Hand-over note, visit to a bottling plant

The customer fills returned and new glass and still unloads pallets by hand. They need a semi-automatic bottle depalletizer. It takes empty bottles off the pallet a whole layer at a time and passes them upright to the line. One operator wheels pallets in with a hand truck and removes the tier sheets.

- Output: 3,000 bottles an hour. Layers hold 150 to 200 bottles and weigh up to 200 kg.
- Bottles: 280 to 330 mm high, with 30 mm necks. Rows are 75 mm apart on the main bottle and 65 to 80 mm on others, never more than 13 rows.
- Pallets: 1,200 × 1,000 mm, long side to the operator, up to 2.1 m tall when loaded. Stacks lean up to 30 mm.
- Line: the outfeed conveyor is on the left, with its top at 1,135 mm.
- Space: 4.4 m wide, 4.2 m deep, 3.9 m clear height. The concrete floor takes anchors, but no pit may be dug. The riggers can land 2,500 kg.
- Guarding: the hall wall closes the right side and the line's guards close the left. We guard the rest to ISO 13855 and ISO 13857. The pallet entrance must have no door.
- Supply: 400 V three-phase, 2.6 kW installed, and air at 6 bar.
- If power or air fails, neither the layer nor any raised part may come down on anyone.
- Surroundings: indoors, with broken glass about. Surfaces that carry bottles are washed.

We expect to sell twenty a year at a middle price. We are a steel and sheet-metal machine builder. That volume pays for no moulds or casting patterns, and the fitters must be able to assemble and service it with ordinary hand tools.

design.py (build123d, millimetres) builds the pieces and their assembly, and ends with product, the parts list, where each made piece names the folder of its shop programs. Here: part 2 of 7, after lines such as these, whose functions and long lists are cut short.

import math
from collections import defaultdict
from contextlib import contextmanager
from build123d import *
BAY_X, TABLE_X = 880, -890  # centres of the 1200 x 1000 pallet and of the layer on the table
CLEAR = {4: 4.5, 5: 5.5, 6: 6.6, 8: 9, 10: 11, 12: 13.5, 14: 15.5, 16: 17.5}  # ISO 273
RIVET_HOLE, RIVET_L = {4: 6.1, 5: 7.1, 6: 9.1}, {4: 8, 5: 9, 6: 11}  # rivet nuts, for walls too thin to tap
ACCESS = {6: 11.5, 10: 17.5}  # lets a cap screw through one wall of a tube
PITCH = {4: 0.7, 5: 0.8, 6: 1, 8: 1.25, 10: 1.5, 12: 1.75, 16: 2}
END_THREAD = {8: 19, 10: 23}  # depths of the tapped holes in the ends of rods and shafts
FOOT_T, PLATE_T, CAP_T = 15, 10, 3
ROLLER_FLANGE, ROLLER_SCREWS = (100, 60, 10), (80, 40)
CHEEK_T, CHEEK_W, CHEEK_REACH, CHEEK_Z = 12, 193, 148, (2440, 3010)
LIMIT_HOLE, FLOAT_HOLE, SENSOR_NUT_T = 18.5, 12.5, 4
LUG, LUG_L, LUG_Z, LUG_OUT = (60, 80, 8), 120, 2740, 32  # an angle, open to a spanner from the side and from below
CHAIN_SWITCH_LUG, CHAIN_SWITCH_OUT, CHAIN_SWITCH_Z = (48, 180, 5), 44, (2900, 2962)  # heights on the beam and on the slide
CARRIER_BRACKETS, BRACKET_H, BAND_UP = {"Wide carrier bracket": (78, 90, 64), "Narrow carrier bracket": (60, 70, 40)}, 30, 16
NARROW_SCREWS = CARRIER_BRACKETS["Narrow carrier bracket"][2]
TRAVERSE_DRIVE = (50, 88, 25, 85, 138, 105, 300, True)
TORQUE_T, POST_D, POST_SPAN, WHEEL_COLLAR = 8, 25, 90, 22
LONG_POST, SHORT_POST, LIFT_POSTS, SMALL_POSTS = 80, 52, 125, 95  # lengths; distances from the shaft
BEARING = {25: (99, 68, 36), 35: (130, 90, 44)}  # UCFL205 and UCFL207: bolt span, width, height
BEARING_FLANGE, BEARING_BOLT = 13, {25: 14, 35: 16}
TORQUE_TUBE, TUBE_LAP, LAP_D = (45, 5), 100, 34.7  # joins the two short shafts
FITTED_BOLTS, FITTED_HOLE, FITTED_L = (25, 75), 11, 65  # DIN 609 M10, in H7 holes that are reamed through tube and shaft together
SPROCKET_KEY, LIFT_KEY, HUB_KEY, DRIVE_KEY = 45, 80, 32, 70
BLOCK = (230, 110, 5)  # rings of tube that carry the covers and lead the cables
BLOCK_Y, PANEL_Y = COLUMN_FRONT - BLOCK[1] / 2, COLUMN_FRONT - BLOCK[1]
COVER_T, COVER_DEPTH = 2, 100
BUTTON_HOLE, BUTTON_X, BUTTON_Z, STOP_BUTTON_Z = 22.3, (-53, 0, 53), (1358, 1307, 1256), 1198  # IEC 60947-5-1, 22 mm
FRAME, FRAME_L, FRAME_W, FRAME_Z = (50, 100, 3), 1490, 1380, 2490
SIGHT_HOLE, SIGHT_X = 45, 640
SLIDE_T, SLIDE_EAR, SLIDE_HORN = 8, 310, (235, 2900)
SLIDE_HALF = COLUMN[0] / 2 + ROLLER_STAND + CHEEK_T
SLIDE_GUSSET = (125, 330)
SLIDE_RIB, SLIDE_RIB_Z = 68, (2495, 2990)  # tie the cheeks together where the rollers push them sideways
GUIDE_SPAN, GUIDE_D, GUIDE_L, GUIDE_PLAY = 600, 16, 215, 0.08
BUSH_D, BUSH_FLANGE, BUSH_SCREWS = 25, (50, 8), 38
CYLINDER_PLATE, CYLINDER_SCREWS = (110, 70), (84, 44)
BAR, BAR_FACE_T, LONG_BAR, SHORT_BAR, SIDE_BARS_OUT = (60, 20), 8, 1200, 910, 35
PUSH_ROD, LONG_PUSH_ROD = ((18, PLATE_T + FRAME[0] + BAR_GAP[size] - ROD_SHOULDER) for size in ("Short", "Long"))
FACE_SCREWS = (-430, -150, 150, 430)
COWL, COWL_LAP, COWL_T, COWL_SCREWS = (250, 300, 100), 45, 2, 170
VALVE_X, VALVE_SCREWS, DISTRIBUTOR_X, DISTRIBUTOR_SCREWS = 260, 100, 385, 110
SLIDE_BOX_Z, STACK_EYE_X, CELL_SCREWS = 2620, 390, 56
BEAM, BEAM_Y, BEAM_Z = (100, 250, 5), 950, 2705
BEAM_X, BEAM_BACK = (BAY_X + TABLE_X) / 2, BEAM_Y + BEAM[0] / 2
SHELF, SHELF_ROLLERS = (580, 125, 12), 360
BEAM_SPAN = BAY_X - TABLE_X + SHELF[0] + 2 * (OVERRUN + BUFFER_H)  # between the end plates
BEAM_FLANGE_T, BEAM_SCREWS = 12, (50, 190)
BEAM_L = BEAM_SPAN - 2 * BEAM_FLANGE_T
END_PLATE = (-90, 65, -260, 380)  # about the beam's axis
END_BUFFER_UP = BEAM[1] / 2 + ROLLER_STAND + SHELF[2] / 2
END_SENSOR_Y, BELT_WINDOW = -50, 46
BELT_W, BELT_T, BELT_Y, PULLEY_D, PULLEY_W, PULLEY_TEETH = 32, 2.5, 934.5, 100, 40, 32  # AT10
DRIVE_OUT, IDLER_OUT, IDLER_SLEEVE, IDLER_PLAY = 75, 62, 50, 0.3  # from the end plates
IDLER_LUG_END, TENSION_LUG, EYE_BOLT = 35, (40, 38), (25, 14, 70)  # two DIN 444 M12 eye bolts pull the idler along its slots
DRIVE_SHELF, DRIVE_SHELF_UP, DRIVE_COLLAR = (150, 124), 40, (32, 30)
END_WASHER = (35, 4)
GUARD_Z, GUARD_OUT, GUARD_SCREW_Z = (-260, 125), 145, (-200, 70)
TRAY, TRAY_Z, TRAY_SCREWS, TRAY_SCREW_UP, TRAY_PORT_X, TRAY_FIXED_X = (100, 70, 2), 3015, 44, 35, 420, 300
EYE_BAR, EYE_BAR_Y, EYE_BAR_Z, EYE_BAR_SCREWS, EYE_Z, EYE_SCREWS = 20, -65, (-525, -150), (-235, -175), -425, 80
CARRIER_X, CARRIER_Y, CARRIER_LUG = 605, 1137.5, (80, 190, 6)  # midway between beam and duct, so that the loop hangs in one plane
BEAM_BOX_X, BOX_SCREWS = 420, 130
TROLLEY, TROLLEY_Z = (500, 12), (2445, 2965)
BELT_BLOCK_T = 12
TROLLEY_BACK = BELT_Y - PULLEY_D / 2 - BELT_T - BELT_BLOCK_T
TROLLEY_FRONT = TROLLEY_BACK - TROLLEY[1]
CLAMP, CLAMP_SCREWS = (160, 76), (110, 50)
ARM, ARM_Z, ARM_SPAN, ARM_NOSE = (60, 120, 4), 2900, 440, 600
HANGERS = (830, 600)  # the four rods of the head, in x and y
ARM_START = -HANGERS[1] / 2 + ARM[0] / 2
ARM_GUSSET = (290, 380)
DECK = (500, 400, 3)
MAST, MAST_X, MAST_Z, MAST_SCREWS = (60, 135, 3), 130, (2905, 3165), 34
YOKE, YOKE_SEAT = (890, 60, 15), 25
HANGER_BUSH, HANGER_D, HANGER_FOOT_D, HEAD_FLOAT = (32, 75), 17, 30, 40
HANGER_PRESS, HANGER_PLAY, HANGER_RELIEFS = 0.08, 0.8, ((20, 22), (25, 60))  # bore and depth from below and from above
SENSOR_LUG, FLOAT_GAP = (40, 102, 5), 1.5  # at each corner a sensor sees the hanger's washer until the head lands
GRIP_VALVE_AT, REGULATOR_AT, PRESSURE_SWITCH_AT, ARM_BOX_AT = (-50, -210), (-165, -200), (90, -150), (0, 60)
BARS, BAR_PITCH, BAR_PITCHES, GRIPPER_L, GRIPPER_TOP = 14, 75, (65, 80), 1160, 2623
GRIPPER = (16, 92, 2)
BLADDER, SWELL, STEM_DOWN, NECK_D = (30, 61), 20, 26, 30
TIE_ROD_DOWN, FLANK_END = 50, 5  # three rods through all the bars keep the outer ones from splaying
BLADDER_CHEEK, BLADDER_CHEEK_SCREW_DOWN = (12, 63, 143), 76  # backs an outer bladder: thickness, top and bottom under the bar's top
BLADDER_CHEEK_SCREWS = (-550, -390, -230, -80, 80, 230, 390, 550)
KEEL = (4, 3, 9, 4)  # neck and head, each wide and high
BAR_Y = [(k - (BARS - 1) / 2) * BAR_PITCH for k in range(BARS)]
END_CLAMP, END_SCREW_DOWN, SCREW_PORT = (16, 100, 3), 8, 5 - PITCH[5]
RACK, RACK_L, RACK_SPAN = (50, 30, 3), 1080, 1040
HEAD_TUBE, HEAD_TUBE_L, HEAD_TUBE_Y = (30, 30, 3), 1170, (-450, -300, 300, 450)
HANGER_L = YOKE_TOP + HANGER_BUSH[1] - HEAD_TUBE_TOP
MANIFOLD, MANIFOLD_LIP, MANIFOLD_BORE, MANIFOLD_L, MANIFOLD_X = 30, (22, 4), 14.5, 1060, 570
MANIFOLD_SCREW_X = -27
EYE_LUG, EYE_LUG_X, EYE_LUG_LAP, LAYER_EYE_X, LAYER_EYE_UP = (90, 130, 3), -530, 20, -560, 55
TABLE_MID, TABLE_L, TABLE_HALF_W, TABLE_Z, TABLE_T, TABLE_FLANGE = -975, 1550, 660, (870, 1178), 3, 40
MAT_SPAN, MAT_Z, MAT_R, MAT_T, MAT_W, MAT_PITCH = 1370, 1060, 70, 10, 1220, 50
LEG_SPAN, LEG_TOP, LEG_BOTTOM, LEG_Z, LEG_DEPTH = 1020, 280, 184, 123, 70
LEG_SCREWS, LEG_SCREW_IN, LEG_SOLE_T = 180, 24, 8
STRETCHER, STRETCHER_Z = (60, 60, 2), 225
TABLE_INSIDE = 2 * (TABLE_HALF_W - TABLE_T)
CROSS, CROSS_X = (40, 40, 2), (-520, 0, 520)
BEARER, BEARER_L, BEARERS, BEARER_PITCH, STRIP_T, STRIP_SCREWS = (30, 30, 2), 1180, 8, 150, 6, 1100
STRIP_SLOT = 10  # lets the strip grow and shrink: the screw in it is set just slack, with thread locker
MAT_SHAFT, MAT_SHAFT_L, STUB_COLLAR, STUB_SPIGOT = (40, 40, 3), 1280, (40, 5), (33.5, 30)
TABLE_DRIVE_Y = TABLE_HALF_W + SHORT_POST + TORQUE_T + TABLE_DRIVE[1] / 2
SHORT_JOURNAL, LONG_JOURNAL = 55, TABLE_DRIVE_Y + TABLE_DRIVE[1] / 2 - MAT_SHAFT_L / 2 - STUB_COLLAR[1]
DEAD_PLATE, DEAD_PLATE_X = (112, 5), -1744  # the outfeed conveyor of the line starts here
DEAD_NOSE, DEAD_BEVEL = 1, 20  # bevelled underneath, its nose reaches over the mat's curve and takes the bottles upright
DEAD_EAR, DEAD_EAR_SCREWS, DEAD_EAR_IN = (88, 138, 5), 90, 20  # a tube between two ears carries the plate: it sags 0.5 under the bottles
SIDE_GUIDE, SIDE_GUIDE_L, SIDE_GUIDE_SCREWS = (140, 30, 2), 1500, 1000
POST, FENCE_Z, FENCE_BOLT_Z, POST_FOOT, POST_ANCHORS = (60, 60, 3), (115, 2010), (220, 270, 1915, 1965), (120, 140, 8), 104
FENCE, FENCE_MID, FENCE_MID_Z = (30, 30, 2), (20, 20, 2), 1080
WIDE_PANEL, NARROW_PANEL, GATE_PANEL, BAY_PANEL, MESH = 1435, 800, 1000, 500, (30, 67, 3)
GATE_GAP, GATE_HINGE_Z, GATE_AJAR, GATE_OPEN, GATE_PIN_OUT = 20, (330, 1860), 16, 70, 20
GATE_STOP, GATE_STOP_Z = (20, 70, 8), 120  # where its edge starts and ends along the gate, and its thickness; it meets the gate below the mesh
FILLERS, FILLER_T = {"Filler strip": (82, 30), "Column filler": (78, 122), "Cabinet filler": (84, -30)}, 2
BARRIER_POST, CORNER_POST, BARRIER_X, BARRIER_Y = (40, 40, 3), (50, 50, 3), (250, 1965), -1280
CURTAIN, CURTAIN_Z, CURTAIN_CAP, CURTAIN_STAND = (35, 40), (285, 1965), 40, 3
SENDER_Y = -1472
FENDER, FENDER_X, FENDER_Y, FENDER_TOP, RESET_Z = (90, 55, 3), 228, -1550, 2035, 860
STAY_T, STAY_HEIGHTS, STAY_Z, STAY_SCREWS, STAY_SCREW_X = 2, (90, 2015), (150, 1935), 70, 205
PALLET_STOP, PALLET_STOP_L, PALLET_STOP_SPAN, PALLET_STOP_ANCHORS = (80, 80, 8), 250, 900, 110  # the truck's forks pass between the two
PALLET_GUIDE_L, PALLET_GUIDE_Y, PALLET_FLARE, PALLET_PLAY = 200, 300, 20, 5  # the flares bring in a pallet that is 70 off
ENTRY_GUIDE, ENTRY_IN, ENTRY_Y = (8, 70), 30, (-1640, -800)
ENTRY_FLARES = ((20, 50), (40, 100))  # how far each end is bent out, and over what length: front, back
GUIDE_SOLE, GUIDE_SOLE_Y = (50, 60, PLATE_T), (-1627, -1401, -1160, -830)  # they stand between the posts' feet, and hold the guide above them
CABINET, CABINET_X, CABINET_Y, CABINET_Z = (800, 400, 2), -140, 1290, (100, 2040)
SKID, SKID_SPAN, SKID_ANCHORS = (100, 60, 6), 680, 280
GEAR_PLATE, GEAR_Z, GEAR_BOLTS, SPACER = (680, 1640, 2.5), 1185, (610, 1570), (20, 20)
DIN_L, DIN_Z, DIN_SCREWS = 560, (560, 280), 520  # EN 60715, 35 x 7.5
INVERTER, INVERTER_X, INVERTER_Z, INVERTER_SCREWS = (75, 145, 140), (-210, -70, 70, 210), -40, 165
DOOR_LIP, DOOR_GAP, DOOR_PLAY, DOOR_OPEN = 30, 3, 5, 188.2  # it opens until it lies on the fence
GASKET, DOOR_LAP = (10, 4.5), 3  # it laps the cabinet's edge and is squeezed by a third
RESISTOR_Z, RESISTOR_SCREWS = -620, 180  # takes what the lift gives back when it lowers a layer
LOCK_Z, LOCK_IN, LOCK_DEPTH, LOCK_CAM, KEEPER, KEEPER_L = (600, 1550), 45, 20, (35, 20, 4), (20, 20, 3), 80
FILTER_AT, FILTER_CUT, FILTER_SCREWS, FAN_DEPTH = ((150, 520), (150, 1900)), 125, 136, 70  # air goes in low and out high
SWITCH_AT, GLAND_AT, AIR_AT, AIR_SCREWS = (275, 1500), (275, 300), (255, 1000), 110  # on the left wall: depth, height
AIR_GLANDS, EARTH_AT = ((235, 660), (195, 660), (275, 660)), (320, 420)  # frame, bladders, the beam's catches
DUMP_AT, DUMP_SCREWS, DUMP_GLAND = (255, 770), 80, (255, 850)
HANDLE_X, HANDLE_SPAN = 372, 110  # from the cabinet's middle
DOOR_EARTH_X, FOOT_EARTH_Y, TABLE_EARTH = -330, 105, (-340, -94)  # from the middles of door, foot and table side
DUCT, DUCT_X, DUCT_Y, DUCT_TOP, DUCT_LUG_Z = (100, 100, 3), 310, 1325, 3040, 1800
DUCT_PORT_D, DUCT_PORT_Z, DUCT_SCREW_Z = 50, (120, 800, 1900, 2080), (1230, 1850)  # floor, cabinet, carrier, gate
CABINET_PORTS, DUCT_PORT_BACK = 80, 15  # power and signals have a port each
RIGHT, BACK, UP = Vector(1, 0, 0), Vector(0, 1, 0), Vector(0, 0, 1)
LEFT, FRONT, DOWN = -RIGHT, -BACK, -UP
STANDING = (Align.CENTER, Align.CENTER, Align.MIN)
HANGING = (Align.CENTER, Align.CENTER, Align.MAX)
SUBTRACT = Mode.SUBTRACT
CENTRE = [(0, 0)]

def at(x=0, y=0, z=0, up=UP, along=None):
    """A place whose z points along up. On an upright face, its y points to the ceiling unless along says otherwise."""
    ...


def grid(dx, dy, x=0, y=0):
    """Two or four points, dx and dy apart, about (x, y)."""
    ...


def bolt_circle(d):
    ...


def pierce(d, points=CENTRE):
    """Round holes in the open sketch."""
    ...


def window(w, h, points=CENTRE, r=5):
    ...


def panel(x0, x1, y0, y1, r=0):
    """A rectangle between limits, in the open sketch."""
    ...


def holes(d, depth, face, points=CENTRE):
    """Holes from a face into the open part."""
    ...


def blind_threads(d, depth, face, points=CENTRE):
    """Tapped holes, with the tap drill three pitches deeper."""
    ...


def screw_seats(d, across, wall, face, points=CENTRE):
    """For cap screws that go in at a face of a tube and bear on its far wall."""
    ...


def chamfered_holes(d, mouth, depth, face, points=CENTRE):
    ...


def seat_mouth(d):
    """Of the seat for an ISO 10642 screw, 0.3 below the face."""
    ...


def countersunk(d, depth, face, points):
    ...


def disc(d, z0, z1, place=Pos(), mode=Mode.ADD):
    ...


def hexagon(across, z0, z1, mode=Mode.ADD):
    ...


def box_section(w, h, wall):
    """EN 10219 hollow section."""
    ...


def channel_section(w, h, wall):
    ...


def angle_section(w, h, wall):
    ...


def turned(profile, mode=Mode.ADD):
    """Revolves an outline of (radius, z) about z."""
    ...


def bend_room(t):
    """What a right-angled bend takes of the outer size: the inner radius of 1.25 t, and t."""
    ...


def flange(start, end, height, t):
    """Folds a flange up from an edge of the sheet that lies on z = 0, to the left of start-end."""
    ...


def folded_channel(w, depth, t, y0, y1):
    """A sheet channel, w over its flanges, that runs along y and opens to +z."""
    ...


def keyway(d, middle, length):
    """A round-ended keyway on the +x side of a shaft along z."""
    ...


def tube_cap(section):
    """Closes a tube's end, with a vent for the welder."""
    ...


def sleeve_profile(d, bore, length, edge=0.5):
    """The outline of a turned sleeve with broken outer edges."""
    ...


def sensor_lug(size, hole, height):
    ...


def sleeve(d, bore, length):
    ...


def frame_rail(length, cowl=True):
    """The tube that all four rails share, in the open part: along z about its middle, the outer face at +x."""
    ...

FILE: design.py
def make_near_rail():
    with BuildPart() as part:
        outer = frame_rail(FRAME_L)
        holes(SIGHT_HOLE, FRAME[0], outer, [(SIGHT_X, 0)])
        holes(RIVET_HOLE[5], FRAME[2], outer, grid(DISTRIBUTOR_SCREWS, 0, DISTRIBUTOR_X - BAY_X))
        holes(RIVET_HOLE[5], FRAME[2], at(0, FRAME[1] / 2, 0, BACK, DOWN), grid(VALVE_SCREWS, 0, VALVE_X - BAY_X) + grid(CELL_SCREWS, 0, STACK_EYE_X - BAY_X))
    return part.part


def make_far_rail():
    with BuildPart() as part:
        outer = frame_rail(FRAME_L, cowl=False)
        holes(SIGHT_HOLE, FRAME[0], outer, [(-SIGHT_X, 0)])
    return part.part


def make_side_rail():
    with BuildPart() as part:
        frame_rail(FRAME_W - 2 * FRAME[0])
    return part.part


def make_rail_cap():
    return tube_cap(FRAME)


def make_slide_plate():
    low, high = CHEEK_Z
    horn_x, horn_z = SLIDE_HORN
    rail_top = FRAME_Z + FRAME[1] / 2
    with BuildPart() as part:
        with BuildSketch(Plane((0, -low, 0))):
            Polygon((-SLIDE_HALF, low), (SLIDE_EAR, low), (SLIDE_EAR, rail_top - 10), (SLIDE_HALF, rail_top - 10), (SLIDE_HALF, horn_z - 30),
                    (horn_x, horn_z), (horn_x - 30, high), (-SLIDE_HALF, high), align=None)
            window(120, 110, [(0, 2880)], 30)  # reaches the chain's joining link
            window(LUG_L, 50, [(0, LUG_Z - 30)], 12)  # lets a spanner swing on the anchor's nut
            pierce(LIMIT_HOLE, [(0, CHAIN_SWITCH_Z[1])])
            pierce(5, grid(BOX_SCREWS, 0, -30, SLIDE_BOX_Z))
        extrude(amount=SLIDE_T)
    return part.part


def gusset(w, h, t, nose=20):
    with BuildPart() as part:
        with BuildSketch():
            Polygon((0, 0), (w, 0), (w, nose), (nose, h), (0, h), align=None)
        extrude(amount=t)
    return part.part


def make_slide_gusset():
    return gusset(*SLIDE_GUSSET, SLIDE_T)


def make_slide_rib():
    with BuildPart() as part:
        with BuildSketch():
            Rectangle(2 * (SLIDE_HALF - CHEEK_T), SLIDE_RIB, align=(Align.CENTER, Align.MIN))
            window(44, 36, [(0, LUG_OUT)], 10)  # the chain passes here
        extrude(amount=PLATE_T)
    return part.part


def make_cylinder_plate():
    with BuildPart() as part:
        with BuildSketch():
            RectangleRounded(*CYLINDER_PLATE, 8)
            pierce(22)  # M22 x 1.5, the nose of an ISO 6432 cylinder
            pierce(CLEAR[6], grid(*CYLINDER_SCREWS))
        extrude(amount=PLATE_T)
    return part.part


def flanged_bush_profile(bore, d, length, flange_d, flange_t):
    """The flange stands on z = 0 and the shank hangs below."""
    return [(bore / 2, 0.5 - length), (bore / 2 + 0.5, -length), (d / 2 - 1, -length), (d / 2, 1 - length), (d / 2, 0), (flange_d / 2, 0),
            (flange_d / 2, flange_t - 1), (flange_d / 2 - 1, flange_t), (bore / 2 + 0.5, flange_t), (bore / 2, flange_t - 0.5)]


GUIDE_BUSH_PROFILE = flanged_bush_profile(GUIDE_D, BUSH_D, FRAME[0], *BUSH_FLANGE)


def make_guide_bush():
    with BuildPart() as part:
        turned(GUIDE_BUSH_PROFILE)
        holes(CLEAR[5], BUSH_FLANGE[1], at(z=BUSH_FLANGE[1]), grid(0, BUSH_SCREWS))
    return part.part


def make_guide_rod():
    with BuildPart() as part:
        turned(sleeve_profile(GUIDE_D - GUIDE_PLAY, 0, GUIDE_L, 1))
        blind_threads(8, END_THREAD[8], at(up=DOWN))
    return part.part


PUSH_ROD_THREADS = (18, 25)  # depths of the M8 for the bar and of the M10 x 1.25 for the piston rod


def make_push_rod():
    d, length = PUSH_ROD
    with BuildPart() as part:
        turned(sleeve_profile(d, 8 - PITCH[8], length))
        holes(8, PUSH_ROD_THREADS[0], at(up=DOWN))
        holes(10, PUSH_ROD_THREADS[1], at(z=length))
        holes(10 - 1.25, PUSH_ROD_THREADS[1] + 4, at(z=length))
    return part.part


def make_long_push_rod():
    d, length = LONG_PUSH_ROD
    with BuildPart() as part:
        turned(sleeve_profile(d, 0, length))
        blind_threads(8, PUSH_ROD_THREADS[0], at(up=DOWN))
        holes(10, PUSH_ROD_THREADS[1], at(z=length))
        holes(10 - 1.25, PUSH_ROD_THREADS[1] + 4, at(z=length))
    return part.part


def centring_bar(length):
    h, t = BAR
    with BuildPart() as part:
        Box(length, h, t, align=STANDING)
        countersunk(8, t, at(z=t), CENTRE + grid(GUIDE_SPAN, 0))
        holes(5, t, at(z=t), [(x, 0) for x in FACE_SCREWS])
    return part.part


def make_long_bar():
    return centring_bar(LONG_BAR)


def make_short_bar():
    return centring_bar(SHORT_BAR)


def bar_face(length):
    with BuildPart() as part:
        Box(length, BAR[0], BAR_FACE_T, align=STANDING)
        countersunk(5, BAR_FACE_T, at(z=BAR_FACE_T), [(x, 0) for x in FACE_SCREWS])
    return part.part


def make_long_face():
    return bar_face(LONG_BAR)


def make_short_face():
    return bar_face(SHORT_BAR)


def make_cylinder_cowl():
    """Lies on a rail with its lap, at y < 0, and hangs its skirts to either side of the cylinder."""
    w, length, depth = COWL
    half, skirt_end, nose = w / 2 - bend_room(COWL_T), length - 30, 80
    with BuildPart() as part:
        with BuildSketch():
            with BuildLine():
                Polyline((-half, skirt_end), (-half, -COWL_LAP), (half, -COWL_LAP), (half, skirt_end))
                ThreePointArc((half, skirt_end), (0, length), (-half, skirt_end))
            make_face()
            pierce(CLEAR[6], grid(COWL_SCREWS, 0, 0, -FRAME[0] / 2))
        extrude(amount=COWL_T)
        flange((half, 2), (half, skirt_end), depth, COWL_T)
        flange((-half, skirt_end), (-half, 2), depth, COWL_T)
        fillet(part.edges().filter_by(Axis.X).group_by(Axis.Z)[-1].group_by(Axis.Y)[-1], nose)
    return part.part


# ---------------------------------------------------------------- lifting beam
def make_beam():
    with BuildPart() as part:
        extrude(box_section(*BEAM), BEAM_L / 2, both=True)
        holes(5, BEAM[2], at(BEAM[0] / 2, up=RIGHT, along=UP), grid(BOX_SCREWS, 0, BEAM_BOX_X - BEAM_X))
    return part.part


def make_beam_flange():
    w, h, _ = BEAM
    with BuildPart() as part:
        with BuildSketch():
            panel(-w / 2, w / 2 + 14, -h / 2, h / 2, 6)
            window(24, BELT_WINDOW, [(BELT_Y + PULLEY_D / 2 - BEAM_Y, 0)])
            pierce(10, grid(*BEAM_SCREWS))
        extrude(amount=BEAM_FLANGE_T)
    return part.part


def make_end_plate():
    front, back = END_PLATE[:2]
    with BuildPart() as part:
        with BuildSketch():
            panel(*END_PLATE, 6)
            window(PULLEY_D + 20, BELT_WINDOW, [(BELT_Y - BEAM_Y, 0)])
            pierce(CLEAR[10], grid(*BEAM_SCREWS))
            pierce(8, [(0, END_BUFFER_UP)])
            pierce(6, grid(TRAY_SCREWS, 0, 0, TRAY_Z + TRAY_SCREW_UP - BEAM_Z) + [(EYE_BAR_Y, z) for z in EYE_BAR_SCREWS])
        extrude(amount=PLATE_T)
        for x, side in ((front, LEFT), (back, RIGHT)):
            blind_threads(5, 9, at(x, 0, PLATE_T / 2, side, BACK), [(z, 0) for z in GUARD_SCREW_Z])
    return part.part


def make_drive_shelf():
    length, w = DRIVE_SHELF
    with BuildPart() as part:
        with BuildSketch():
            panel(DRIVE_OUT - length, DRIVE_OUT, -w / 2, w / 2)
            pierce(DRIVE_COLLAR[0] + 12)
            pierce(CLEAR[8], bolt_circle(TRAVERSE_DRIVE[3]))
        extrude(amount=PLATE_T)
    return part.part


# z = 0 is the pulley's shoulder. Both ends stop 1 short, so that their washers clamp.
PULLEY_SHAFT_Z = (1 - PULLEY_W, DRIVE_COLLAR[1] + TRAVERSE_DRIVE[1] - 1)
PULLEY_SHAFT_PROFILE = [(0, PULLEY_SHAFT_Z[0]), (11.5, PULLEY_SHAFT_Z[0]), (12.5, PULLEY_SHAFT_Z[0] + 1), (12.5, 0), (DRIVE_COLLAR[0] / 2, 0),
                        (DRIVE_COLLAR[0] / 2, DRIVE_COLLAR[1]), (12.5, DRIVE_COLLAR[1]), (12.5, PULLEY_SHAFT_Z[1] - 1), (11.5, PULLEY_SHAFT_Z[1]), (0, PULLEY_SHAFT_Z[1])]
PULLEY_KEYWAYS = [(-PULLEY_W / 2 + 0.5, HUB_KEY), (DRIVE_COLLAR[1] + TRAVERSE_DRIVE[1] / 2, DRIVE_KEY)]


def make_pulley_shaft():
    with BuildPart() as part:
        turned(PULLEY_SHAFT_PROFILE)
        for middle, length in PULLEY_KEYWAYS:
            keyway(25, middle, length)
        blind_threads(8, END_THREAD[8], at(z=PULLEY_SHAFT_Z[0], up=DOWN))
        blind_threads(8, END_THREAD[8], at(z=PULLEY_SHAFT_Z[1]))
    return part.part


def make_idler_lug():
    with BuildPart() as part:
        with BuildSketch():
            panel(-IDLER_OUT, IDLER_LUG_END, -35, 35)
            SlotCenterToCenter(16, CLEAR[12], mode=SUBTRACT)  # the belt is tensioned along this slot
        extrude(amount=PLATE_T)
    return part.part


def make_tension_lug():
    """Stands on the end of an idler lug; y = 0 is that lug's inner face."""
    return sensor_lug((*TENSION_LUG, PLATE_T), CLEAR[12], PLATE_T + EYE_BOLT[1] / 2)


GUARD_DEPTH = GUARD_OUT + PLATE_T + 8


def make_idler_guard():
    width = END_PLATE[1] - END_PLATE[0] + 2 * COVER_T
    with BuildPart() as part:
        folded_channel(width, GUARD_DEPTH, COVER_T, *GUARD_Z)
        holes(CLEAR[5], width, at(width / 2, 0, GUARD_OUT + PLATE_T / 2, RIGHT), [(z, 0) for z in GUARD_SCREW_Z])
    return part.part


def make_carrier_tray():
    w, h, t = TRAY
    half, end, tab = w / 2 - bend_room(t), BEAM_SPAN / 2 - bend_room(t), w / 2 - 12
    with BuildPart() as part:
        with BuildSketch():
            Rectangle(2 * end, 2 * half)
            pierce(DUCT_PORT_D, [(TRAY_PORT_X - BEAM_X, 0)])  # cable way
            pierce(RIVET_HOLE[5], grid(NARROW_SCREWS, 0, TRAY_FIXED_X - BEAM_X))
        extrude(amount=t)
        for s in (-1, 1):
            flange((s * (end - 2), s * half), (-s * (end - 2), s * half), h, t)
            flange((s * end, -s * tab), (s * end, s * tab), TRAY_SCREW_UP + 15, t)
        holes(CLEAR[6], BEAM_SPAN, at(BEAM_SPAN / 2, up=RIGHT), grid(TRAY_SCREWS, 0, 0, TRAY_SCREW_UP))
    return part.part


def make_carrier_lug():
    w, length, t = CARRIER_LUG
    with BuildPart() as part:
        with BuildSketch():
            Rectangle(w, length, align=(Align.CENTER, Align.MIN))
            pierce(DUCT_PORT_D, [(0, CARRIER_Y - BEAM_BACK)])
            pierce(5, grid(CARRIER_BRACKETS["Wide carrier bracket"][2], 0, 0, CARRIER_Y - BEAM_BACK))
        extrude(amount=t)
    return part.part


def make_photocell_bar():
    outer = at(EYE_BAR / 2, up=RIGHT)
    with BuildPart() as part:
        with BuildSketch(Plane.XY.offset(EYE_BAR_Z[0])):
            Rectangle(EYE_BAR, EYE_BAR)
        extrude(amount=EYE_BAR_Z[1] - EYE_BAR_Z[0])
        holes(CLEAR[6], EYE_BAR, outer, [(0, z) for z in EYE_BAR_SCREWS])
        holes(5, EYE_BAR, outer, grid(0, EYE_SCREWS, 0, EYE_Z))
    return part.part


# ---------------------------------------------------------------- trolley and arm
def make_trolley_plate():
    with BuildPart() as part:
        with BuildSketch(Plane((0, -BEAM_Z, 0))):
            panel(-TROLLEY[0] / 2, TROLLEY[0] / 2, *TROLLEY_Z, 10)
            pierce(CLEAR[8], grid(*CLAMP_SCREWS, 0, BEAM_Z))
            pierce(6, grid(MAST_SCREWS, 0, MAST_X, MAST_Z[0] + 30))
        extrude(amount=TROLLEY[1])
    return part.part


def make_trolley_shelf():
    w, depth, t = SHELF
    with BuildPart() as part:
        with BuildSketch():
            Rectangle(w, depth, align=(Align.CENTER, Align.MIN))
            pierce(CLEAR[10], [p for x, y in grid(SHELF_ROLLERS, 0, 0, BEAM_Y - TROLLEY_BACK) for p in grid(*ROLLER_SCREWS, x, y)])
        extrude(amount=t)
    return part.part


def make_belt_block():
    with BuildPart() as part:
        with BuildSketch():
            RectangleRounded(*CLAMP, 5)
            pierce(CLEAR[8], grid(*CLAMP_SCREWS))
        extrude(amount=BELT_BLOCK_T)
    return part.part


def make_arm_tube():
    with BuildPart() as part:
        extrude(box_section(*ARM), TROLLEY_FRONT - ARM_START)
        screw_seats(10, *ARM[1:], at(0, ARM[1] / 2, HANGERS[1] / 2 - ARM_START, BACK))
    return part.part


def make_arm_nose():
    with BuildPart() as part:
        extrude(box_section(*ARM), ARM_NOSE / 2, both=True)
        screw_seats(10, *ARM[1:], at(0, ARM[1] / 2, 0, BACK), grid(0, ARM_SPAN))
    return part.part


def make_arm_rung():
    with BuildPart() as part:
        extrude(box_section(*ARM), ARM_SPAN - ARM[0])
        holes(5.5, ARM[2], at(0, -ARM[1] / 2, (ARM_SPAN - ARM[0]) / 2, FRONT))  # vent
    return part.part


def make_arm_cap():
    return tube_cap(ARM)


def make_arm_gusset():
    return gusset(*ARM_GUSSET, PLATE_T, 30)


DECK_Y = ARM_START + DECK[1] / 2
DECK_SCREWS = {"Grip valve": grid(VALVE_SCREWS, 0, *GRIP_VALVE_AT), "Grip regulator": grid(0, 80, *REGULATOR_AT),
               "Pressure switch": grid(0, 56, *PRESSURE_SWITCH_AT), "Junction box": grid(BOX_SCREWS, 0, *ARM_BOX_AT)}


def make_valve_deck():
    with BuildPart() as part:
        with BuildSketch(Plane((0, -DECK_Y, 0))):
            with Locations((0, DECK_Y)):
                RectangleRounded(DECK[0] - 24, DECK[1], 5)
            pierce(RIVET_HOLE[5], [p for points in DECK_SCREWS.values() for p in points])
        extrude(amount=DECK[2])
    return part.part


def make_carrier_mast():
    w, reach, t = MAST
    top = MAST_Z[1] - MAST_Z[0] - bend_room(t)
    with BuildPart() as part:
        with BuildSketch():
            panel(-w / 2, w / 2, 0, top)
            pierce(CLEAR[6], grid(MAST_SCREWS, 0, 0, 30))
        extrude(amount=t)
        flange((w / 2, top), (-w / 2, top), reach, t)
        holes(RIVET_HOLE[5], t, at(0, top + bend_room(t), BEAM_Y - TROLLEY_FRONT + t, BACK), grid(NARROW_SCREWS, 0))
    return part.part


def make_yoke():
    with BuildPart() as part:
        Box(*YOKE, align=STANDING)
        chamfered_holes(YOKE_SEAT, YOKE_SEAT + 1.5, YOKE[2], at(z=YOKE[2]), grid(HANGERS[0], 0))
        holes(10, YOKE[2], at(z=YOKE[2]), grid(ARM_SPAN, 0))
    return part.part


def hanger_bush_profile():
    """The reliefs end in the cone of a 140 degree drill."""
    (low_d, low_depth), (high_d, high_depth) = HANGER_RELIEFS
    low, high, cone = low_depth - YOKE[2], HANGER_BUSH[1] - high_depth, lambda d: (d - HANGER_D) / 2 * math.tan(math.radians(20))
    below, above = (flanged_bush_profile(d, YOKE_SEAT + HANGER_PRESS, YOKE[2], *HANGER_BUSH) for d in (low_d, high_d))
    return below[:-2] + above[-2:] + [(high_d / 2, high), (HANGER_D / 2, high - cone(high_d)), (HANGER_D / 2, low + cone(low_d)), (low_d / 2, low)]


def make_hanger_bush():
    with BuildPart() as part:
        turned(hanger_bush_profile())
    return part.part


def make_sensor_lug():
    return sensor_lug(SENSOR_LUG, FLOAT_HOLE, HANGER_BUSH[1] + END_WASHER[1] / 2)


# ---------------------------------------------------------------- gripper head
HANGER_STEP = HANGER_L - HANGER_BUSH[1] - YOKE[2] - HEAD_FLOAT  # this shoulder ends the head's float
HANGER_R = (HANGER_D - HANGER_PLAY) / 2
HANGER_PROFILE = [(0, 0), (HANGER_FOOT_D / 2 - 0.5, 0), (HANGER_FOOT_D / 2, 0.5), (HANGER_FOOT_D / 2, HANGER_STEP), (HANGER_R, HANGER_STEP),
                  (HANGER_R, HANGER_L - 1), (HANGER_R - 1, HANGER_L), (0, HANGER_L)]


def make_hanger_rod():
    with BuildPart() as part:
        turned(HANGER_PROFILE)
        blind_threads(10, END_THREAD[10], at(up=DOWN))
        blind_threads(8, END_THREAD[8], at(z=HANGER_L))
    return part.part


def head_tube(*sight_holes):
    """In the open part. Over each rack a hole lets a ball-end key through, to a bar that is set under the tube."""
    extrude(box_section(*HEAD_TUBE), HEAD_TUBE_L / 2, both=True)
    holes(ACCESS[10], HEAD_TUBE[1], at(0, HEAD_TUBE[1] / 2, 0, BACK, UP), grid(RACK_SPAN, 0) + [(x, 0) for x in sight_holes])


def make_inner_head_tube():
    with BuildPart() as part:
        head_tube()
        screw_seats(10, *HEAD_TUBE[1:], at(0, -HEAD_TUBE[1] / 2, 0, FRONT), grid(0, HANGERS[0]))
    return part.part


def make_outer_head_tube():
    with BuildPart() as part:
        head_tube(LAYER_EYE_X)
        holes(RIVET_HOLE[5], HEAD_TUBE[2], at(0, HEAD_TUBE[1] / 2, MANIFOLD_X + MANIFOLD_SCREW_X, BACK))
    return part.part


def make_bar_rack():
    with BuildPart() as part:
        folded_channel(*RACK, -RACK_L / 2, RACK_L / 2)
        with BuildSketch():
            SlotCenterToCenter(BAR_PITCHES[1] * (BARS - 1), CLEAR[6], rotation=90)  # pitches of 65 to 80, for odd and even counts of rows
        extrude(amount=RACK[2], mode=SUBTRACT)
    return part.part


def gripper_section():
    """The extrusion's outline and its voids, with a web to each side of the tie rods; y = 0 is its top, and the bladder's keel slides into the groove below."""
    w, h, wall = GRIPPER
    neck_w, neck_h, head_w, head_h = KEEL
    groove = [(neck_w / 2, -h), (neck_w / 2, neck_h - h), (head_w / 2, neck_h - h), (head_w / 2, neck_h + head_h - h)]
    outline = [(-w / 2, 0), (-w / 2, -h), *[(-x, y) for x, y in groove], *groove[::-1], (w / 2, -h), (w / 2, 0)]
    half, top, bottom = w / 2 - wall, -2 * END_SCREW_DOWN, neck_h + head_h + wall + 1 - h
    above, below = 5.5 - TIE_ROD_DOWN, -5.5 - TIE_ROD_DOWN
    return outline, *[[(-half, a), (-half, b), (half, b), (half, a)] for a, b in ((top, above + wall), (above, below), (below - wall, bottom))]


def gripper_bar():
    """In the open part."""
    outline, *voids = gripper_section()
    with BuildSketch() as section:
        Polygon(*outline, align=None)
        for void in voids:
            Polygon(*void, align=None, mode=SUBTRACT)
        pierce(SCREW_PORT, [(0, -END_SCREW_DOWN)])
    extrude(section.sketch, GRIPPER_L / 2, both=True)
    holes(6, 2 * END_SCREW_DOWN, at(up=BACK), grid(0, RACK_SPAN))
    holes(CLEAR[8], GRIPPER[0], at(GRIPPER[0] / 2, -TIE_ROD_DOWN, 0, RIGHT), CENTRE + grid(0, RACK_SPAN))
    for end in (UP, DOWN):
        holes(5, 12, at(0, -END_SCREW_DOWN, end.Z * GRIPPER_L / 2, end))


def make_gripper_bar():
    with BuildPart() as part:
        gripper_bar()
    return part.part


CHEEK_SEAT = at(GRIPPER[0] / 2, -BLADDER_CHEEK_SCREW_DOWN, 0, RIGHT)
CHEEK_HOLES = [(0, z) for z in BLADDER_CHEEK_SCREWS]


def make_outer_gripper_bar():
    with BuildPart() as part:
        gripper_bar()
        holes(RIVET_HOLE[5], GRIPPER[2], CHEEK_SEAT, CHEEK_HOLES)
    return part.part


def bladder_cheek_section():
    """In the frame of its bar. It follows the bladder's shoulder and back, and its lower edge is bevelled."""
    (t, top, bottom), seat, back = BLADDER_CHEEK, GRIPPER[0] / 2, BLADDER[0] / 2
    return [(seat, -top), (seat, -GRIPPER[1]), (back, -GRIPPER[1] - 9), (back, -bottom), (back + 2, -bottom), (seat + t, 8 - bottom), (seat + t, -top)]


def make_bladder_cheek():
    with BuildPart() as part:
        with BuildSketch():
            Polygon(*bladder_cheek_section(), align=None)
        extrude(amount=GRIPPER_L / 2, both=True)
        holes(CLEAR[5], BLADDER_CHEEK[0], CHEEK_SEAT * Pos(0, 0, BLADDER_CHEEK[0]), CHEEK_HOLES)
    return part.part


def make_end_clamp():
    w, h, t = END_CLAMP
    with BuildPart() as part:
        with BuildSketch():
            panel(-w / 2, w / 2, END_SCREW_DOWN - h, END_SCREW_DOWN, 2)
            pierce(CLEAR[5])
        extrude(amount=t)
    return part.part


MANIFOLD_OUTLINE = [(-MANIFOLD / 2, 0), (MANIFOLD / 2 + MANIFOLD_LIP[0], 0), (MANIFOLD / 2 + MANIFOLD_LIP[0], MANIFOLD_LIP[1]),
                    (MANIFOLD / 2, MANIFOLD_LIP[1]), (MANIFOLD / 2, MANIFOLD), (-MANIFOLD / 2, MANIFOLD)]


def make_manifold():
    with BuildPart() as part:
        with BuildSketch():
            Polygon(*MANIFOLD_OUTLINE, align=None)
            pierce(MANIFOLD_BORE, [(0, MANIFOLD / 2)])
        extrude(amount=MANIFOLD_L / 2, both=True)
        holes(10, MANIFOLD / 2, at(-MANIFOLD / 2, MANIFOLD / 2, 0, LEFT), [(0, y) for y in BAR_Y])  # M10 x 1
        holes(10, MANIFOLD / 2, at(0, MANIFOLD, 0, BACK))
        holes(CLEAR[5], MANIFOLD_LIP[1], at(-MANIFOLD_SCREW_X, MANIFOLD_LIP[1], 0, BACK), grid(0, 2 * HEAD_TUBE_Y[-1]))
        for end in (UP, DOWN):
            holes(16, 12, at(0, MANIFOLD / 2, end.Z * MANIFOLD_L / 2, end))  # M16 x 1.5
    return part.part


def make_photocell_lug():
    w, h, t = EYE_LUG
    with BuildPart() as part:
        with BuildSketch() as outline:
            Rectangle(w, h, align=(Align.CENTER, Align.MIN))
            fillet(outline.vertices().group_by(Axis.Y)[-1], 25)
            pierce(RIVET_HOLE[5], grid(0, CELL_SCREWS, LAYER_EYE_X - EYE_LUG_X, EYE_LUG_LAP + LAYER_EYE_UP))
        extrude(amount=t)
    return part.part


# ---------------------------------------------------------------- table
SIDE_H, SIDE_Z = TABLE_Z[1] - TABLE_Z[0], sum(TABLE_Z) / 2


def make_table_side():
    half, shaft = SIDE_H / 2 - bend_room(TABLE_T), MAT_Z - SIDE_Z
    with BuildPart() as part:
        with BuildSketch():
            Rectangle(TABLE_L, 2 * half)
            with Locations(*grid(TABLE_L, 0, 0, shaft)):
                SlotCenterToCenter(TABLE_L - MAT_SPAN, 34, mode=SUBTRACT)  # the shafts slide in here
            pierce(CLEAR[6], [TABLE_EARTH])
            pierce(CLEAR[8], grid(TABLE_L - 2 * DEAD_EAR_IN, DEAD_EAR_SCREWS, 0, shaft))
            for x, _ in grid(MAT_SPAN, 0):
                pierce(CLEAR[BEARING_BOLT[25]], grid(0, BEARING[25][0], x, shaft))
                pierce(CLEAR[10], grid(POST_SPAN, 0, x, shaft + SMALL_POSTS))
        extrude(amount=TABLE_T)
        for s in (-1, 1):
            flange((s * TABLE_L / 2, s * half), (-s * TABLE_L / 2, s * half), TABLE_FLANGE, TABLE_T)
        holes(CLEAR[8], TABLE_T, at(0, -SIDE_H / 2, LEG_SCREW_IN, FRONT), [p for x, _ in grid(LEG_SPAN, 0) for p in grid(LEG_SCREWS, 0, x)])
        holes(RIVET_HOLE[6], TABLE_T, at(0, SIDE_H / 2, LEG_SCREW_IN, BACK), grid(SIDE_GUIDE_SCREWS, 0))
    return part.part


def make_table_leg():
    room = bend_room(TABLE_T)
    top, bottom, h = LEG_TOP / 2 - room, LEG_BOTTOM / 2 - room, TABLE_Z[0] - LEG_Z - room
    low, high = Vector(bottom, 0), Vector(top, h)
    start, end = low + (high - low).normalized(), high - 2 * (high - low).normalized()
    with BuildPart() as part:
        with BuildSketch():
            Polygon((-bottom, 0), (bottom, 0), (top, h), (-top, h), align=None)
        extrude(amount=TABLE_T)
        flange(start, end, LEG_DEPTH, TABLE_T)
        flange((-end.X, end.Y), (-start.X, start.Y), LEG_DEPTH, TABLE_T)
        flange((top - 8, h), (8 - top, h), TABLE_FLANGE, TABLE_T)
        holes(CLEAR[8], TABLE_T, at(0, h + room, LEG_SCREW_IN, BACK), grid(LEG_SCREWS, 0))
    return part.part


def make_leg_sole():
    with BuildPart() as part:
        with BuildSketch():
            RectangleRounded(LEG_BOTTOM, LEG_DEPTH, 3)
            pierce(16)
        extrude(amount=LEG_SOLE_T)
    return part.part


def vented_tube(section, length):
    with BuildPart() as part:
        extrude(box_section(*section), length)
        holes(4.5, section[2], at(0, -section[1] / 2, length / 2, FRONT))
    return part.part

def make_stretcher():
    return vented_tube(STRETCHER, TABLE_INSIDE)


def make_cross_tube():
    return vented_tube(CROSS, TABLE_INSIDE)


def make_bearer():
    with BuildPart() as part:
        extrude(box_section(*BEARER), BEARER_L / 2, both=True)
        holes(RIVET_HOLE[4], BEARER[2], at(0, BEARER[1] / 2, 0, BACK), grid(0, STRIP_SCREWS))
    return part.part


def make_wear_strip():
    """Held at the infeed end, so that the mat pulls it straight."""
    outfeed, infeed = grid(STRIP_SCREWS, 0)
    with BuildPart() as part:
        Box(BEARER_L, BEARER[0], STRIP_T, align=STANDING)
        with BuildSketch(), Locations(outfeed):
            SlotCenterToCenter(STRIP_SLOT, CLEAR[4])
        extrude(amount=STRIP_T, mode=SUBTRACT)
        chamfer(part.faces().sort_by(Axis.Z)[-1].inner_wires().edges(), (seat_mouth(4) - CLEAR[4]) / 2)
        countersunk(4, STRIP_T, at(z=STRIP_T), [infeed])
    return part.part


DEAD_PLATE_Z = MAT_Z + MAT_R + MAT_T - 2 - DEAD_PLATE[1]
DEAD_BEARER_L, DEAD_PLATE_END = TABLE_INSIDE - 2 * DEAD_EAR[2], DEAD_PLATE_X - DEAD_PLATE[0] / 2
DEAD_EAR_HOLES = grid(0, DEAD_EAR_SCREWS, TABLE_MID - TABLE_L / 2 + DEAD_EAR_IN, MAT_Z)


def make_dead_plate():
    w, t = DEAD_PLATE
    rise = t - DEAD_NOSE
    with BuildPart() as part:
        with BuildSketch():
            Rectangle(w, TABLE_INSIDE - 2)
        extrude(amount=t)
        underside = part.faces().sort_by(Axis.Z)[0]
        chamfer(underside.edges().sort_by(Axis.X)[-1], rise / math.tan(math.radians(DEAD_BEVEL)), rise, reference=underside)
    return part.part


def make_dead_plate_bearer():
    return vented_tube(CROSS, DEAD_BEARER_L)


def make_dead_plate_ear():
    w, h, t = DEAD_EAR
    with BuildPart() as part:
        with BuildSketch(Plane((-DEAD_PLATE_END, -DEAD_PLATE_Z, 0))):
            panel(DEAD_PLATE_END, DEAD_PLATE_END + w, DEAD_PLATE_Z - h, DEAD_PLATE_Z, 2)
            pierce(CLEAR[8], DEAD_EAR_HOLES)
        extrude(amount=t)
    return part.part


def make_mat_shaft():
    return vented_tube(MAT_SHAFT, MAT_SHAFT_L)


def stub_profile(journal):
    (spigot_d, spigot_l), (collar_d, collar_l) = STUB_SPIGOT, STUB_COLLAR
    end = collar_l + journal
    return [(0, -spigot_l), (spigot_d / 2 - 1, -spigot_l), (spigot_d / 2, 1 - spigot_l), (spigot_d / 2, 0), (collar_d / 2, 0),
            (collar_d / 2, collar_l), (12.5, collar_l), (12.5, end - 1), (11.5, end), (0, end)]


def make_shaft_stub():
    with BuildPart() as part:
        turned(stub_profile(SHORT_JOURNAL))
    return part.part


STUB_KEYWAYS = [(TABLE_DRIVE_Y - MAT_SHAFT_L / 2, DRIVE_KEY)]


def make_drive_stub():
    with BuildPart() as part:
        turned(stub_profile(LONG_JOURNAL))
        keyway(25, *STUB_KEYWAYS[0])
    return part.part


def make_side_guide():
    w, lip, t = SIDE_GUIDE
    edge = w - bend_room(t)
    with BuildPart() as part:
        with BuildSketch():
            panel(-SIDE_GUIDE_L / 2, SIDE_GUIDE_L / 2, 0, edge)
            with Locations(*grid(SIDE_GUIDE_SCREWS, 0, 0, LEG_SCREW_IN + 15)):
                SlotCenterToCenter(50, CLEAR[6], rotation=90, mode=SUBTRACT)
        extrude(amount=t)
        flange((SIDE_GUIDE_L / 2, edge), (-SIDE_GUIDE_L / 2, edge), lip, t)
    return part.part


# ---------------------------------------------------------------- guards
def make_post_foot():
    with BuildPart() as part:
        with BuildSketch():
            RectangleRounded(*POST_FOOT[:2], 8)
            pierce(CLEAR[10], grid(0, POST_ANCHORS))
        extrude(amount=POST_FOOT[2])
    return part.part


FENCE_SCREWS = [(0, z) for z in FENCE_BOLT_Z]


def make_fence_post():
    with BuildPart() as part:
        extrude(box_section(*POST), FENCE_Z[1] - CAP_T - POST_FOOT[2])
        holes(RIVET_HOLE[6], POST[0], at(POST[0] / 2, 0, -POST_FOOT[2], RIGHT), FENCE_SCREWS)
    return part.part


def make_post_cap():
    return tube_cap(POST)


def make_fence_stile():
    with BuildPart() as part:
        extrude(box_section(*FENCE), FENCE_Z[1] - FENCE_Z[0])
        screw_seats(6, *FENCE[1:], at(FENCE[0] / 2, 0, -FENCE_Z[0], RIGHT), FENCE_SCREWS)
    return part.part


def make_wide_fence_rail():
    return vented_tube(FENCE, WIDE_PANEL - 2 * FENCE[0])


def make_narrow_fence_rail():
    return vented_tube(FENCE, NARROW_PANEL - 2 * FENCE[0])


def make_gate_fence_rail():
    return vented_tube(FENCE, GATE_PANEL - 2 * FENCE[0])


def make_gate_mid_rail():
    return vented_tube(FENCE_MID, GATE_PANEL - 2 * FENCE[0])


def make_wide_mid_rail():
    return vented_tube(FENCE_MID, WIDE_PANEL - 2 * FENCE[0])


def make_narrow_mid_rail():
    return vented_tube(FENCE_MID, NARROW_PANEL - 2 * FENCE[0])


def make_bay_fence_rail():
    return vented_tube(FENCE, BAY_PANEL - 2 * FENCE[0])


def make_bay_mid_rail():
    return vented_tube(FENCE_MID, BAY_PANEL - 2 * FENCE[0])


def filler(name):
    """Its web lies on a post; its flange closes the gap to what stands next."""
    w, behind = FILLERS[name]
    side = math.copysign(1, behind)
    edge, low, high = behind - side * bend_room(FILLER_T), *FENCE_Z
    with BuildPart() as part:
        with BuildSketch():
            panel(*sorted((-15 * side, edge)), low, high)
            pierce(CLEAR[6], FENCE_SCREWS)
        extrude(amount=FILLER_T)
        flange(*[(edge, low), (edge, high)][::int(side)], w, FILLER_T)
    return part.part


def make_filler_strip():
    return filler("Filler strip")


def make_column_filler():
    return filler("Column filler")


def make_cabinet_filler():
    return filler("Cabinet filler")


CURTAIN_SCREW_Z = (CURTAIN_Z[0] - CURTAIN_CAP + 10, CURTAIN_Z[1] + CURTAIN_CAP - 10)
STAY_HOLES = [p for z in STAY_Z for p in grid(0, STAY_SCREWS, 0, z)] + [(0, FENCE_MID_Z)]
RESET_Y = FENDER_Y + FENDER[1] / 2 + 5


def make_barrier_post():
    w, _, wall = BARRIER_POST
    with BuildPart() as part:
        extrude(box_section(*BARRIER_POST), FENCE_Z[1] - POST_FOOT[2])
        holes(RIVET_HOLE[5], wall, at(w / 2, 0, -POST_FOOT[2], RIGHT), [(0, z) for z in CURTAIN_SCREW_Z])
    return part.part


def make_corner_post():
    w, h, wall = CORNER_POST
    with BuildPart() as part:
        extrude(box_section(*CORNER_POST), FENCE_Z[1] - POST_FOOT[2])
        holes(RIVET_HOLE[6], wall, at(-w / 2, 0, -POST_FOOT[2], LEFT), STAY_HOLES)
        holes(RIVET_HOLE[6], wall, at(0, h / 2, -POST_FOOT[2], BACK), FENCE_SCREWS)
    return part.part


def make_fender():
    w, depth, t = FENDER
    with BuildPart() as part:
        folded_channel(w, depth, t, POST_FOOT[2], FENDER_TOP)
        holes(CLEAR[6], t, at(FENDER_X - STAY_SCREW_X, 0, t), STAY_HOLES)
        holes(BUTTON_HOLE, t, at(w / 2, RESET_Z, RESET_Y - FENDER_Y, RIGHT))
    return part.part


STAY_X = BARRIER_X[0] - CORNER_POST[0] / 2  # the face that lies on the corner post
STAY_FRONT, STAY_BACK = BARRIER_Y - FENDER_Y - FENDER[2], BARRIER_Y - PANEL_Y - 4  # from the post's middle to the fender's web, and to the column


def make_fender_stay():
    """A full-height channel from the fender past the corner post to the column: it shuts the way beside the panel, and carries the sender."""
    front, back, (low, high) = STAY_FRONT - bend_room(STAY_T), STAY_BACK + bend_room(STAY_T), STAY_HEIGHTS
    with BuildPart() as part:
        with BuildSketch():
            panel(back, front, low, high)
            pierce(CLEAR[6], STAY_HOLES)
            pierce(RIVET_HOLE[5], [(BARRIER_Y - SENDER_Y, z) for z in CURTAIN_SCREW_Z])
            pierce(33, [(BARRIER_Y - RESET_Y, RESET_Z)])  # for the reset button's contact block
        extrude(amount=STAY_T)
        flange((front, low), (front, high), STAY_X - STAY_SCREW_X + 13, STAY_T)
        flange((back, high), (back, low), STAY_X - BLOCK[0] / 2 - COVER_T - 3, STAY_T)
        holes(CLEAR[6], STAY_T, at(STAY_FRONT, 0, STAY_X - STAY_SCREW_X, RIGHT), [(z, 0) for _, z in STAY_HOLES])
    return part.part


def make_gate_stop():
    """Stands on the outer face of the gate's post, and its edge lies along the open gate. The hinge's axis is at (0, 0)."""
    (*ends, t), face, turn = GATE_STOP, FENCE[1] - GATE_PIN_OUT, math.radians(GATE_OPEN)
    near, far = [(face * math.sin(turn) - r * math.cos(turn), face * math.cos(turn) + r * math.sin(turn)) for r in ends]
    root, seat = GATE_GAP / 2 + 2 * POST[2], POST[1] / 2 - GATE_PIN_OUT
    with BuildPart() as part:
        with BuildSketch():
            Polygon((root, seat), (root + 44, seat), far, near, align=None)
        extrude(amount=t)
    return part.part


def make_entry_guide():
    """x = 0 is the face that the pallet runs along, y = 0 the front bend."""
    (t, h), length = ENTRY_GUIDE, ENTRY_Y[1] - ENTRY_Y[0]
    (front, front_l), (back, back_l) = ENTRY_FLARES
    with BuildPart() as part:
        with BuildSketch():
            Polygon((0, 0), (0, length), (-back, length + back_l), (-back - t, length + back_l), (-t, length), (-t, 0),
                    (-front - t, -front_l), (-front, -front_l), align=None)
        extrude(amount=h)
    return part.part


def make_guide_sole():
    w, length, t = GUIDE_SOLE
    with BuildPart() as part:
        with BuildSketch():
            panel(-w, 0, -length / 2, length / 2)
            pierce(CLEAR[10], [(-23, 0)])  # a drill passes here beside the bay panel
        extrude(amount=t)
    return part.part


def make_pallet_stop():
    with BuildPart() as part:
        extrude(angle_section(*PALLET_STOP), PALLET_STOP_L / 2, both=True)
        holes(CLEAR[10], PALLET_STOP[2], at(45, PALLET_STOP[2], 0, BACK), grid(0, PALLET_STOP_ANCHORS))
    return part.part


def make_pallet_guide():
    """Both ends are mitred, so that two of them make a straight and its flare, on either hand."""
    with BuildPart() as part:
        extrude(angle_section(*PALLET_STOP), PALLET_GUIDE_L / 2, both=True)
        split(bisect_by=Plane(Pos(0, 0, PALLET_GUIDE_L / 2) * Rot(0, PALLET_FLARE / 2, 0)), keep=Keep.BOTTOM)
        split(bisect_by=Plane(Pos(0, 0, -PALLET_GUIDE_L / 2) * Rot(0, -PALLET_FLARE / 2, 0)), keep=Keep.TOP)
        holes(CLEAR[10], PALLET_STOP[2], at(45, PALLET_STOP[2], 0, BACK), grid(0, PALLET_STOP_ANCHORS))
    return part.part


# ---------------------------------------------------------------- cabinet
def make_cabinet_shell():
    """Its web faces the bay; +x is the wall with the main switch."""
    w, depth, t = CABINET
    switch_wall, duct_wall = at(w / 2, 0, 0, RIGHT, UP), at(-w / 2 + t, 0, 0, RIGHT, UP)
    flip = lambda points: [(d, -z) for d, z in points]
    with BuildPart() as part:
        folded_channel(w, depth, t, CABINET_Z[0] + t, CABINET_Z[1] - t)
        holes(CLEAR[8], t, at(z=t), grid(*GEAR_BOLTS, 0, GEAR_Z))
        for spot in FILTER_AT:
            with Locations(switch_wall * Pos(*flip([spot])[0])):
                Box(FILTER_CUT, FILTER_CUT, t, align=HANGING, mode=SUBTRACT)
            holes(CLEAR[5], t, switch_wall, flip(grid(FILTER_SCREWS, FILTER_SCREWS, *spot)))
        holes(BUTTON_HOLE, t, switch_wall, flip([SWITCH_AT, GLAND_AT, *AIR_GLANDS, DUMP_GLAND]))
        holes(CLEAR[6], t, switch_wall, flip([EARTH_AT]))
        holes(CLEAR[5], t, switch_wall, flip(grid(AIR_SCREWS, 0, *AIR_AT) + grid(DUMP_SCREWS, 0, *DUMP_AT)))
        holes(CLEAR[5], t, at(z=t), [p for z in DUCT_SCREW_Z for p in grid(0, HANDLE_SPAN, -HANDLE_X, z)])
        holes(DUCT_PORT_D + 2, t, duct_wall, flip(grid(0, CABINET_PORTS, DUCT_Y - CABINET_Y + DUCT_PORT_BACK, DUCT_PORT_Z[1])))
        holes(CLEAR[6], t, duct_wall, flip([(DUCT_Y - CABINET_Y + DUCT_PORT_BACK, z) for z in DUCT_SCREW_Z]))
    return part.part


def make_cabinet_end():
    w, depth, t = CABINET
    with BuildPart() as part:
        with BuildSketch():
            RectangleRounded(w, depth, bend_room(t))
        extrude(amount=t)
    return part.part


def make_cabinet_door():
    w, _, t = CABINET
    half, lip = w / 2 + DOOR_PLAY + t, DOOR_LIP + DOOR_GAP + t
    with BuildPart() as part:
        folded_channel(2 * half, lip, t, CABINET_Z[0] - DOOR_LAP, CABINET_Z[1] + DOOR_LAP)
        holes(CLEAR[6], t, at(z=t), [(DOOR_EARTH_X, EARTH_AT[1])])
        holes(BUTTON_HOLE, t, at(z=t), [(w / 2 - LOCK_IN, z) for z in LOCK_Z])
    return part.part


def make_door_keeper():
    with BuildPart() as part:
        extrude(angle_section(*KEEPER), KEEPER_L / 2, both=True)
    return part.part


def make_cabinet_skid():
    with BuildPart() as part:
        extrude(channel_section(*SKID), CABINET[1] / 2, both=True)
        holes(CLEAR[10], SKID[2], at(SKID[2] - SKID[0] / 2, 35, 0, RIGHT), grid(0, SKID_ANCHORS))
    return part.part


def make_gear_plate():
    with BuildPart() as part:
        with BuildSketch():
            RectangleRounded(*GEAR_PLATE[:2], 5)
            pierce(CLEAR[8], grid(*GEAR_BOLTS))
            pierce(RIVET_HOLE[5], [p for z in DIN_Z for p in grid(DIN_SCREWS, 0, 0, z)] + grid(RESISTOR_SCREWS, 0, 0, RESISTOR_Z))
            pierce(RIVET_HOLE[5], [p for x in INVERTER_X for p in grid(0, INVERTER_SCREWS, x, INVERTER_Z)])
        extrude(amount=GEAR_PLATE[2])
    return part.part


def make_plate_spacer():
    return sleeve(SPACER[0], CLEAR[8], SPACER[1])


def make_cable_duct():
    w, h, wall = DUCT
    floor, cabinet, carrier, gate = DUCT_PORT_Z
    cabinet_side = at(-w / 2, DUCT_PORT_BACK, -POST_FOOT[2], LEFT)
    with BuildPart() as part:
        extrude(box_section(*DUCT), DUCT_TOP - POST_FOOT[2])
        holes(DUCT_PORT_D, wall, cabinet_side, grid(0, CABINET_PORTS, 0, cabinet))
        holes(RIVET_HOLE[6], wall, cabinet_side, [(0, z) for z in DUCT_SCREW_Z])
        holes(DUCT_PORT_D, wall, at(w / 2, 0, -POST_FOOT[2], RIGHT), [(0, floor), (0, gate)])
        holes(DUCT_PORT_D, wall, at(0, -h / 2, carrier - POST_FOOT[2], FRONT))
    return part.part


def make_duct_foot():
    with BuildPart() as part:
        with BuildSketch():
            RectangleRounded(DUCT[0] + 20, DUCT[1] + 100, 8)
            pierce(CLEAR[10], grid(0, DUCT[1] + 60))
        extrude(amount=POST_FOOT[2])
    return part.part


# ---------------------------------------------------------------- bought: fasteners
STANDARDS = {"Cap screw": "ISO4762", "Hex screw": "ISO4017", "Button screw": "ISO7380", "Countersunk screw": "ISO10642", "Set screw": "ISO4026"}
SPANNER = {5: 8, 6: 10, 8: 13, 10: 16, 12: 18, 14: 21, 16: 24}
NUT_H = {5: 4.7, 6: 5.2, 8: 6.8, 10: 8.4, 12: 10.8, 14: 12.8, 16: 14.8}
SOCKET = {4: 3, 5: 4, 6: 5, 8: 6, 10: 8}


def make_cap_screw(d, length):
    with BuildPart() as part:
        disc(d, -length, 0)
        disc({4: 7, 5: 8.5, 6: 10, 8: 13, 10: 16}[d], 0, d)
        hexagon(SOCKET[d], 0.45 * d, d, SUBTRACT)
    return part.part


def make_hex_screw(d, length):
    with BuildPart() as part:
        disc(d, -length, 0)
        hexagon(SPANNER[d], 0, {6: 4, 8: 5.3, 10: 6.4, 12: 7.5, 14: 8.8, 16: 10}[d])
    return part.part


def make_button_screw(d, length):
    r, h = {4: 3.8, 5: 4.75, 6: 5.25, 8: 7, 10: 8.75}[d], 0.55 * d
    with BuildPart() as part:
        turned([(0, -length), (d / 2, -length), (d / 2, 0), (r, 0), (r, 0.15 * h), (0.85 * r, 0.5 * h), (0.45 * r, h), (0, h)])
        hexagon(0.6 * d, 0.2 * d, h, SUBTRACT)
    return part.part


def make_countersunk_screw(d, length):
    with BuildPart() as part:
        turned([(0, -length), (d / 2, -length), (d / 2, -0.62 * d), (1.12 * d, 0), (0, 0)])
        hexagon(0.6 * d, -0.44 * d, 0, SUBTRACT)
    return part.part


def make_set_screw(d, length):
    with BuildPart() as part:
        disc(d, -length, 0)
        hexagon(d / 2, -d / 2, 0, SUBTRACT)
    return part.part


def make_nut(d):
    with BuildPart() as part:
        hexagon(SPANNER[d], 0, NUT_H[d])
        disc(d, 0, d, mode=SUBTRACT)
    return part.part


def make_lock_nut(d):
    with BuildPart() as part:
        hexagon(SPANNER[d], 0, NUT_H[d])
        turned([(0, NUT_H[d]), (0.47 * SPANNER[d], NUT_H[d]), (0.4 * SPANNER[d], NUT_H[d] + 0.3 * d), (0, NUT_H[d] + 0.3 * d)])
        disc(d, 0, 2 * d, mode=SUBTRACT)
    return part.part


def make_rivet_nut(d):
    with BuildPart() as part:
        disc(RIVET_HOLE[d] + 0.04, -RIVET_L[d], 0)
        holes(d, RIVET_L[d], at())
        holes(d + 0.4, 3, at())
    return part.part


def make_tie_rod():
    with BuildPart() as part:
        disc(8, -RACK_L, 0)
    return part.part


def make_fitted_bolt():
    with BuildPart() as part:
        disc(10, -FITTED_L, 0)
        disc(FITTED_HOLE, 0.5 - TORQUE_TUBE[0], 0)
        hexagon(SPANNER[10], 0, 6.4)
    return part.part


def make_eye_bolt():
    """Its eye lies about z, and its shank along x."""
    d, t, length = EYE_BOLT
    with BuildPart() as part:
        disc(d, -t / 2, t / 2)
        disc(12, 0, length, at(up=RIGHT))
        disc(12.1, -t / 2, t / 2, mode=SUBTRACT)
    return part.part


def make_earth_stud():
    """An earthing bolt with its nuts and ring lug; its toothed washer bites through the paint."""
    with BuildPart() as part:
        disc(6, -12, 0)
        disc(14, 0, 3)
        hexagon(10, 3, 15)
        disc(6, 15, 20)
    return part.part
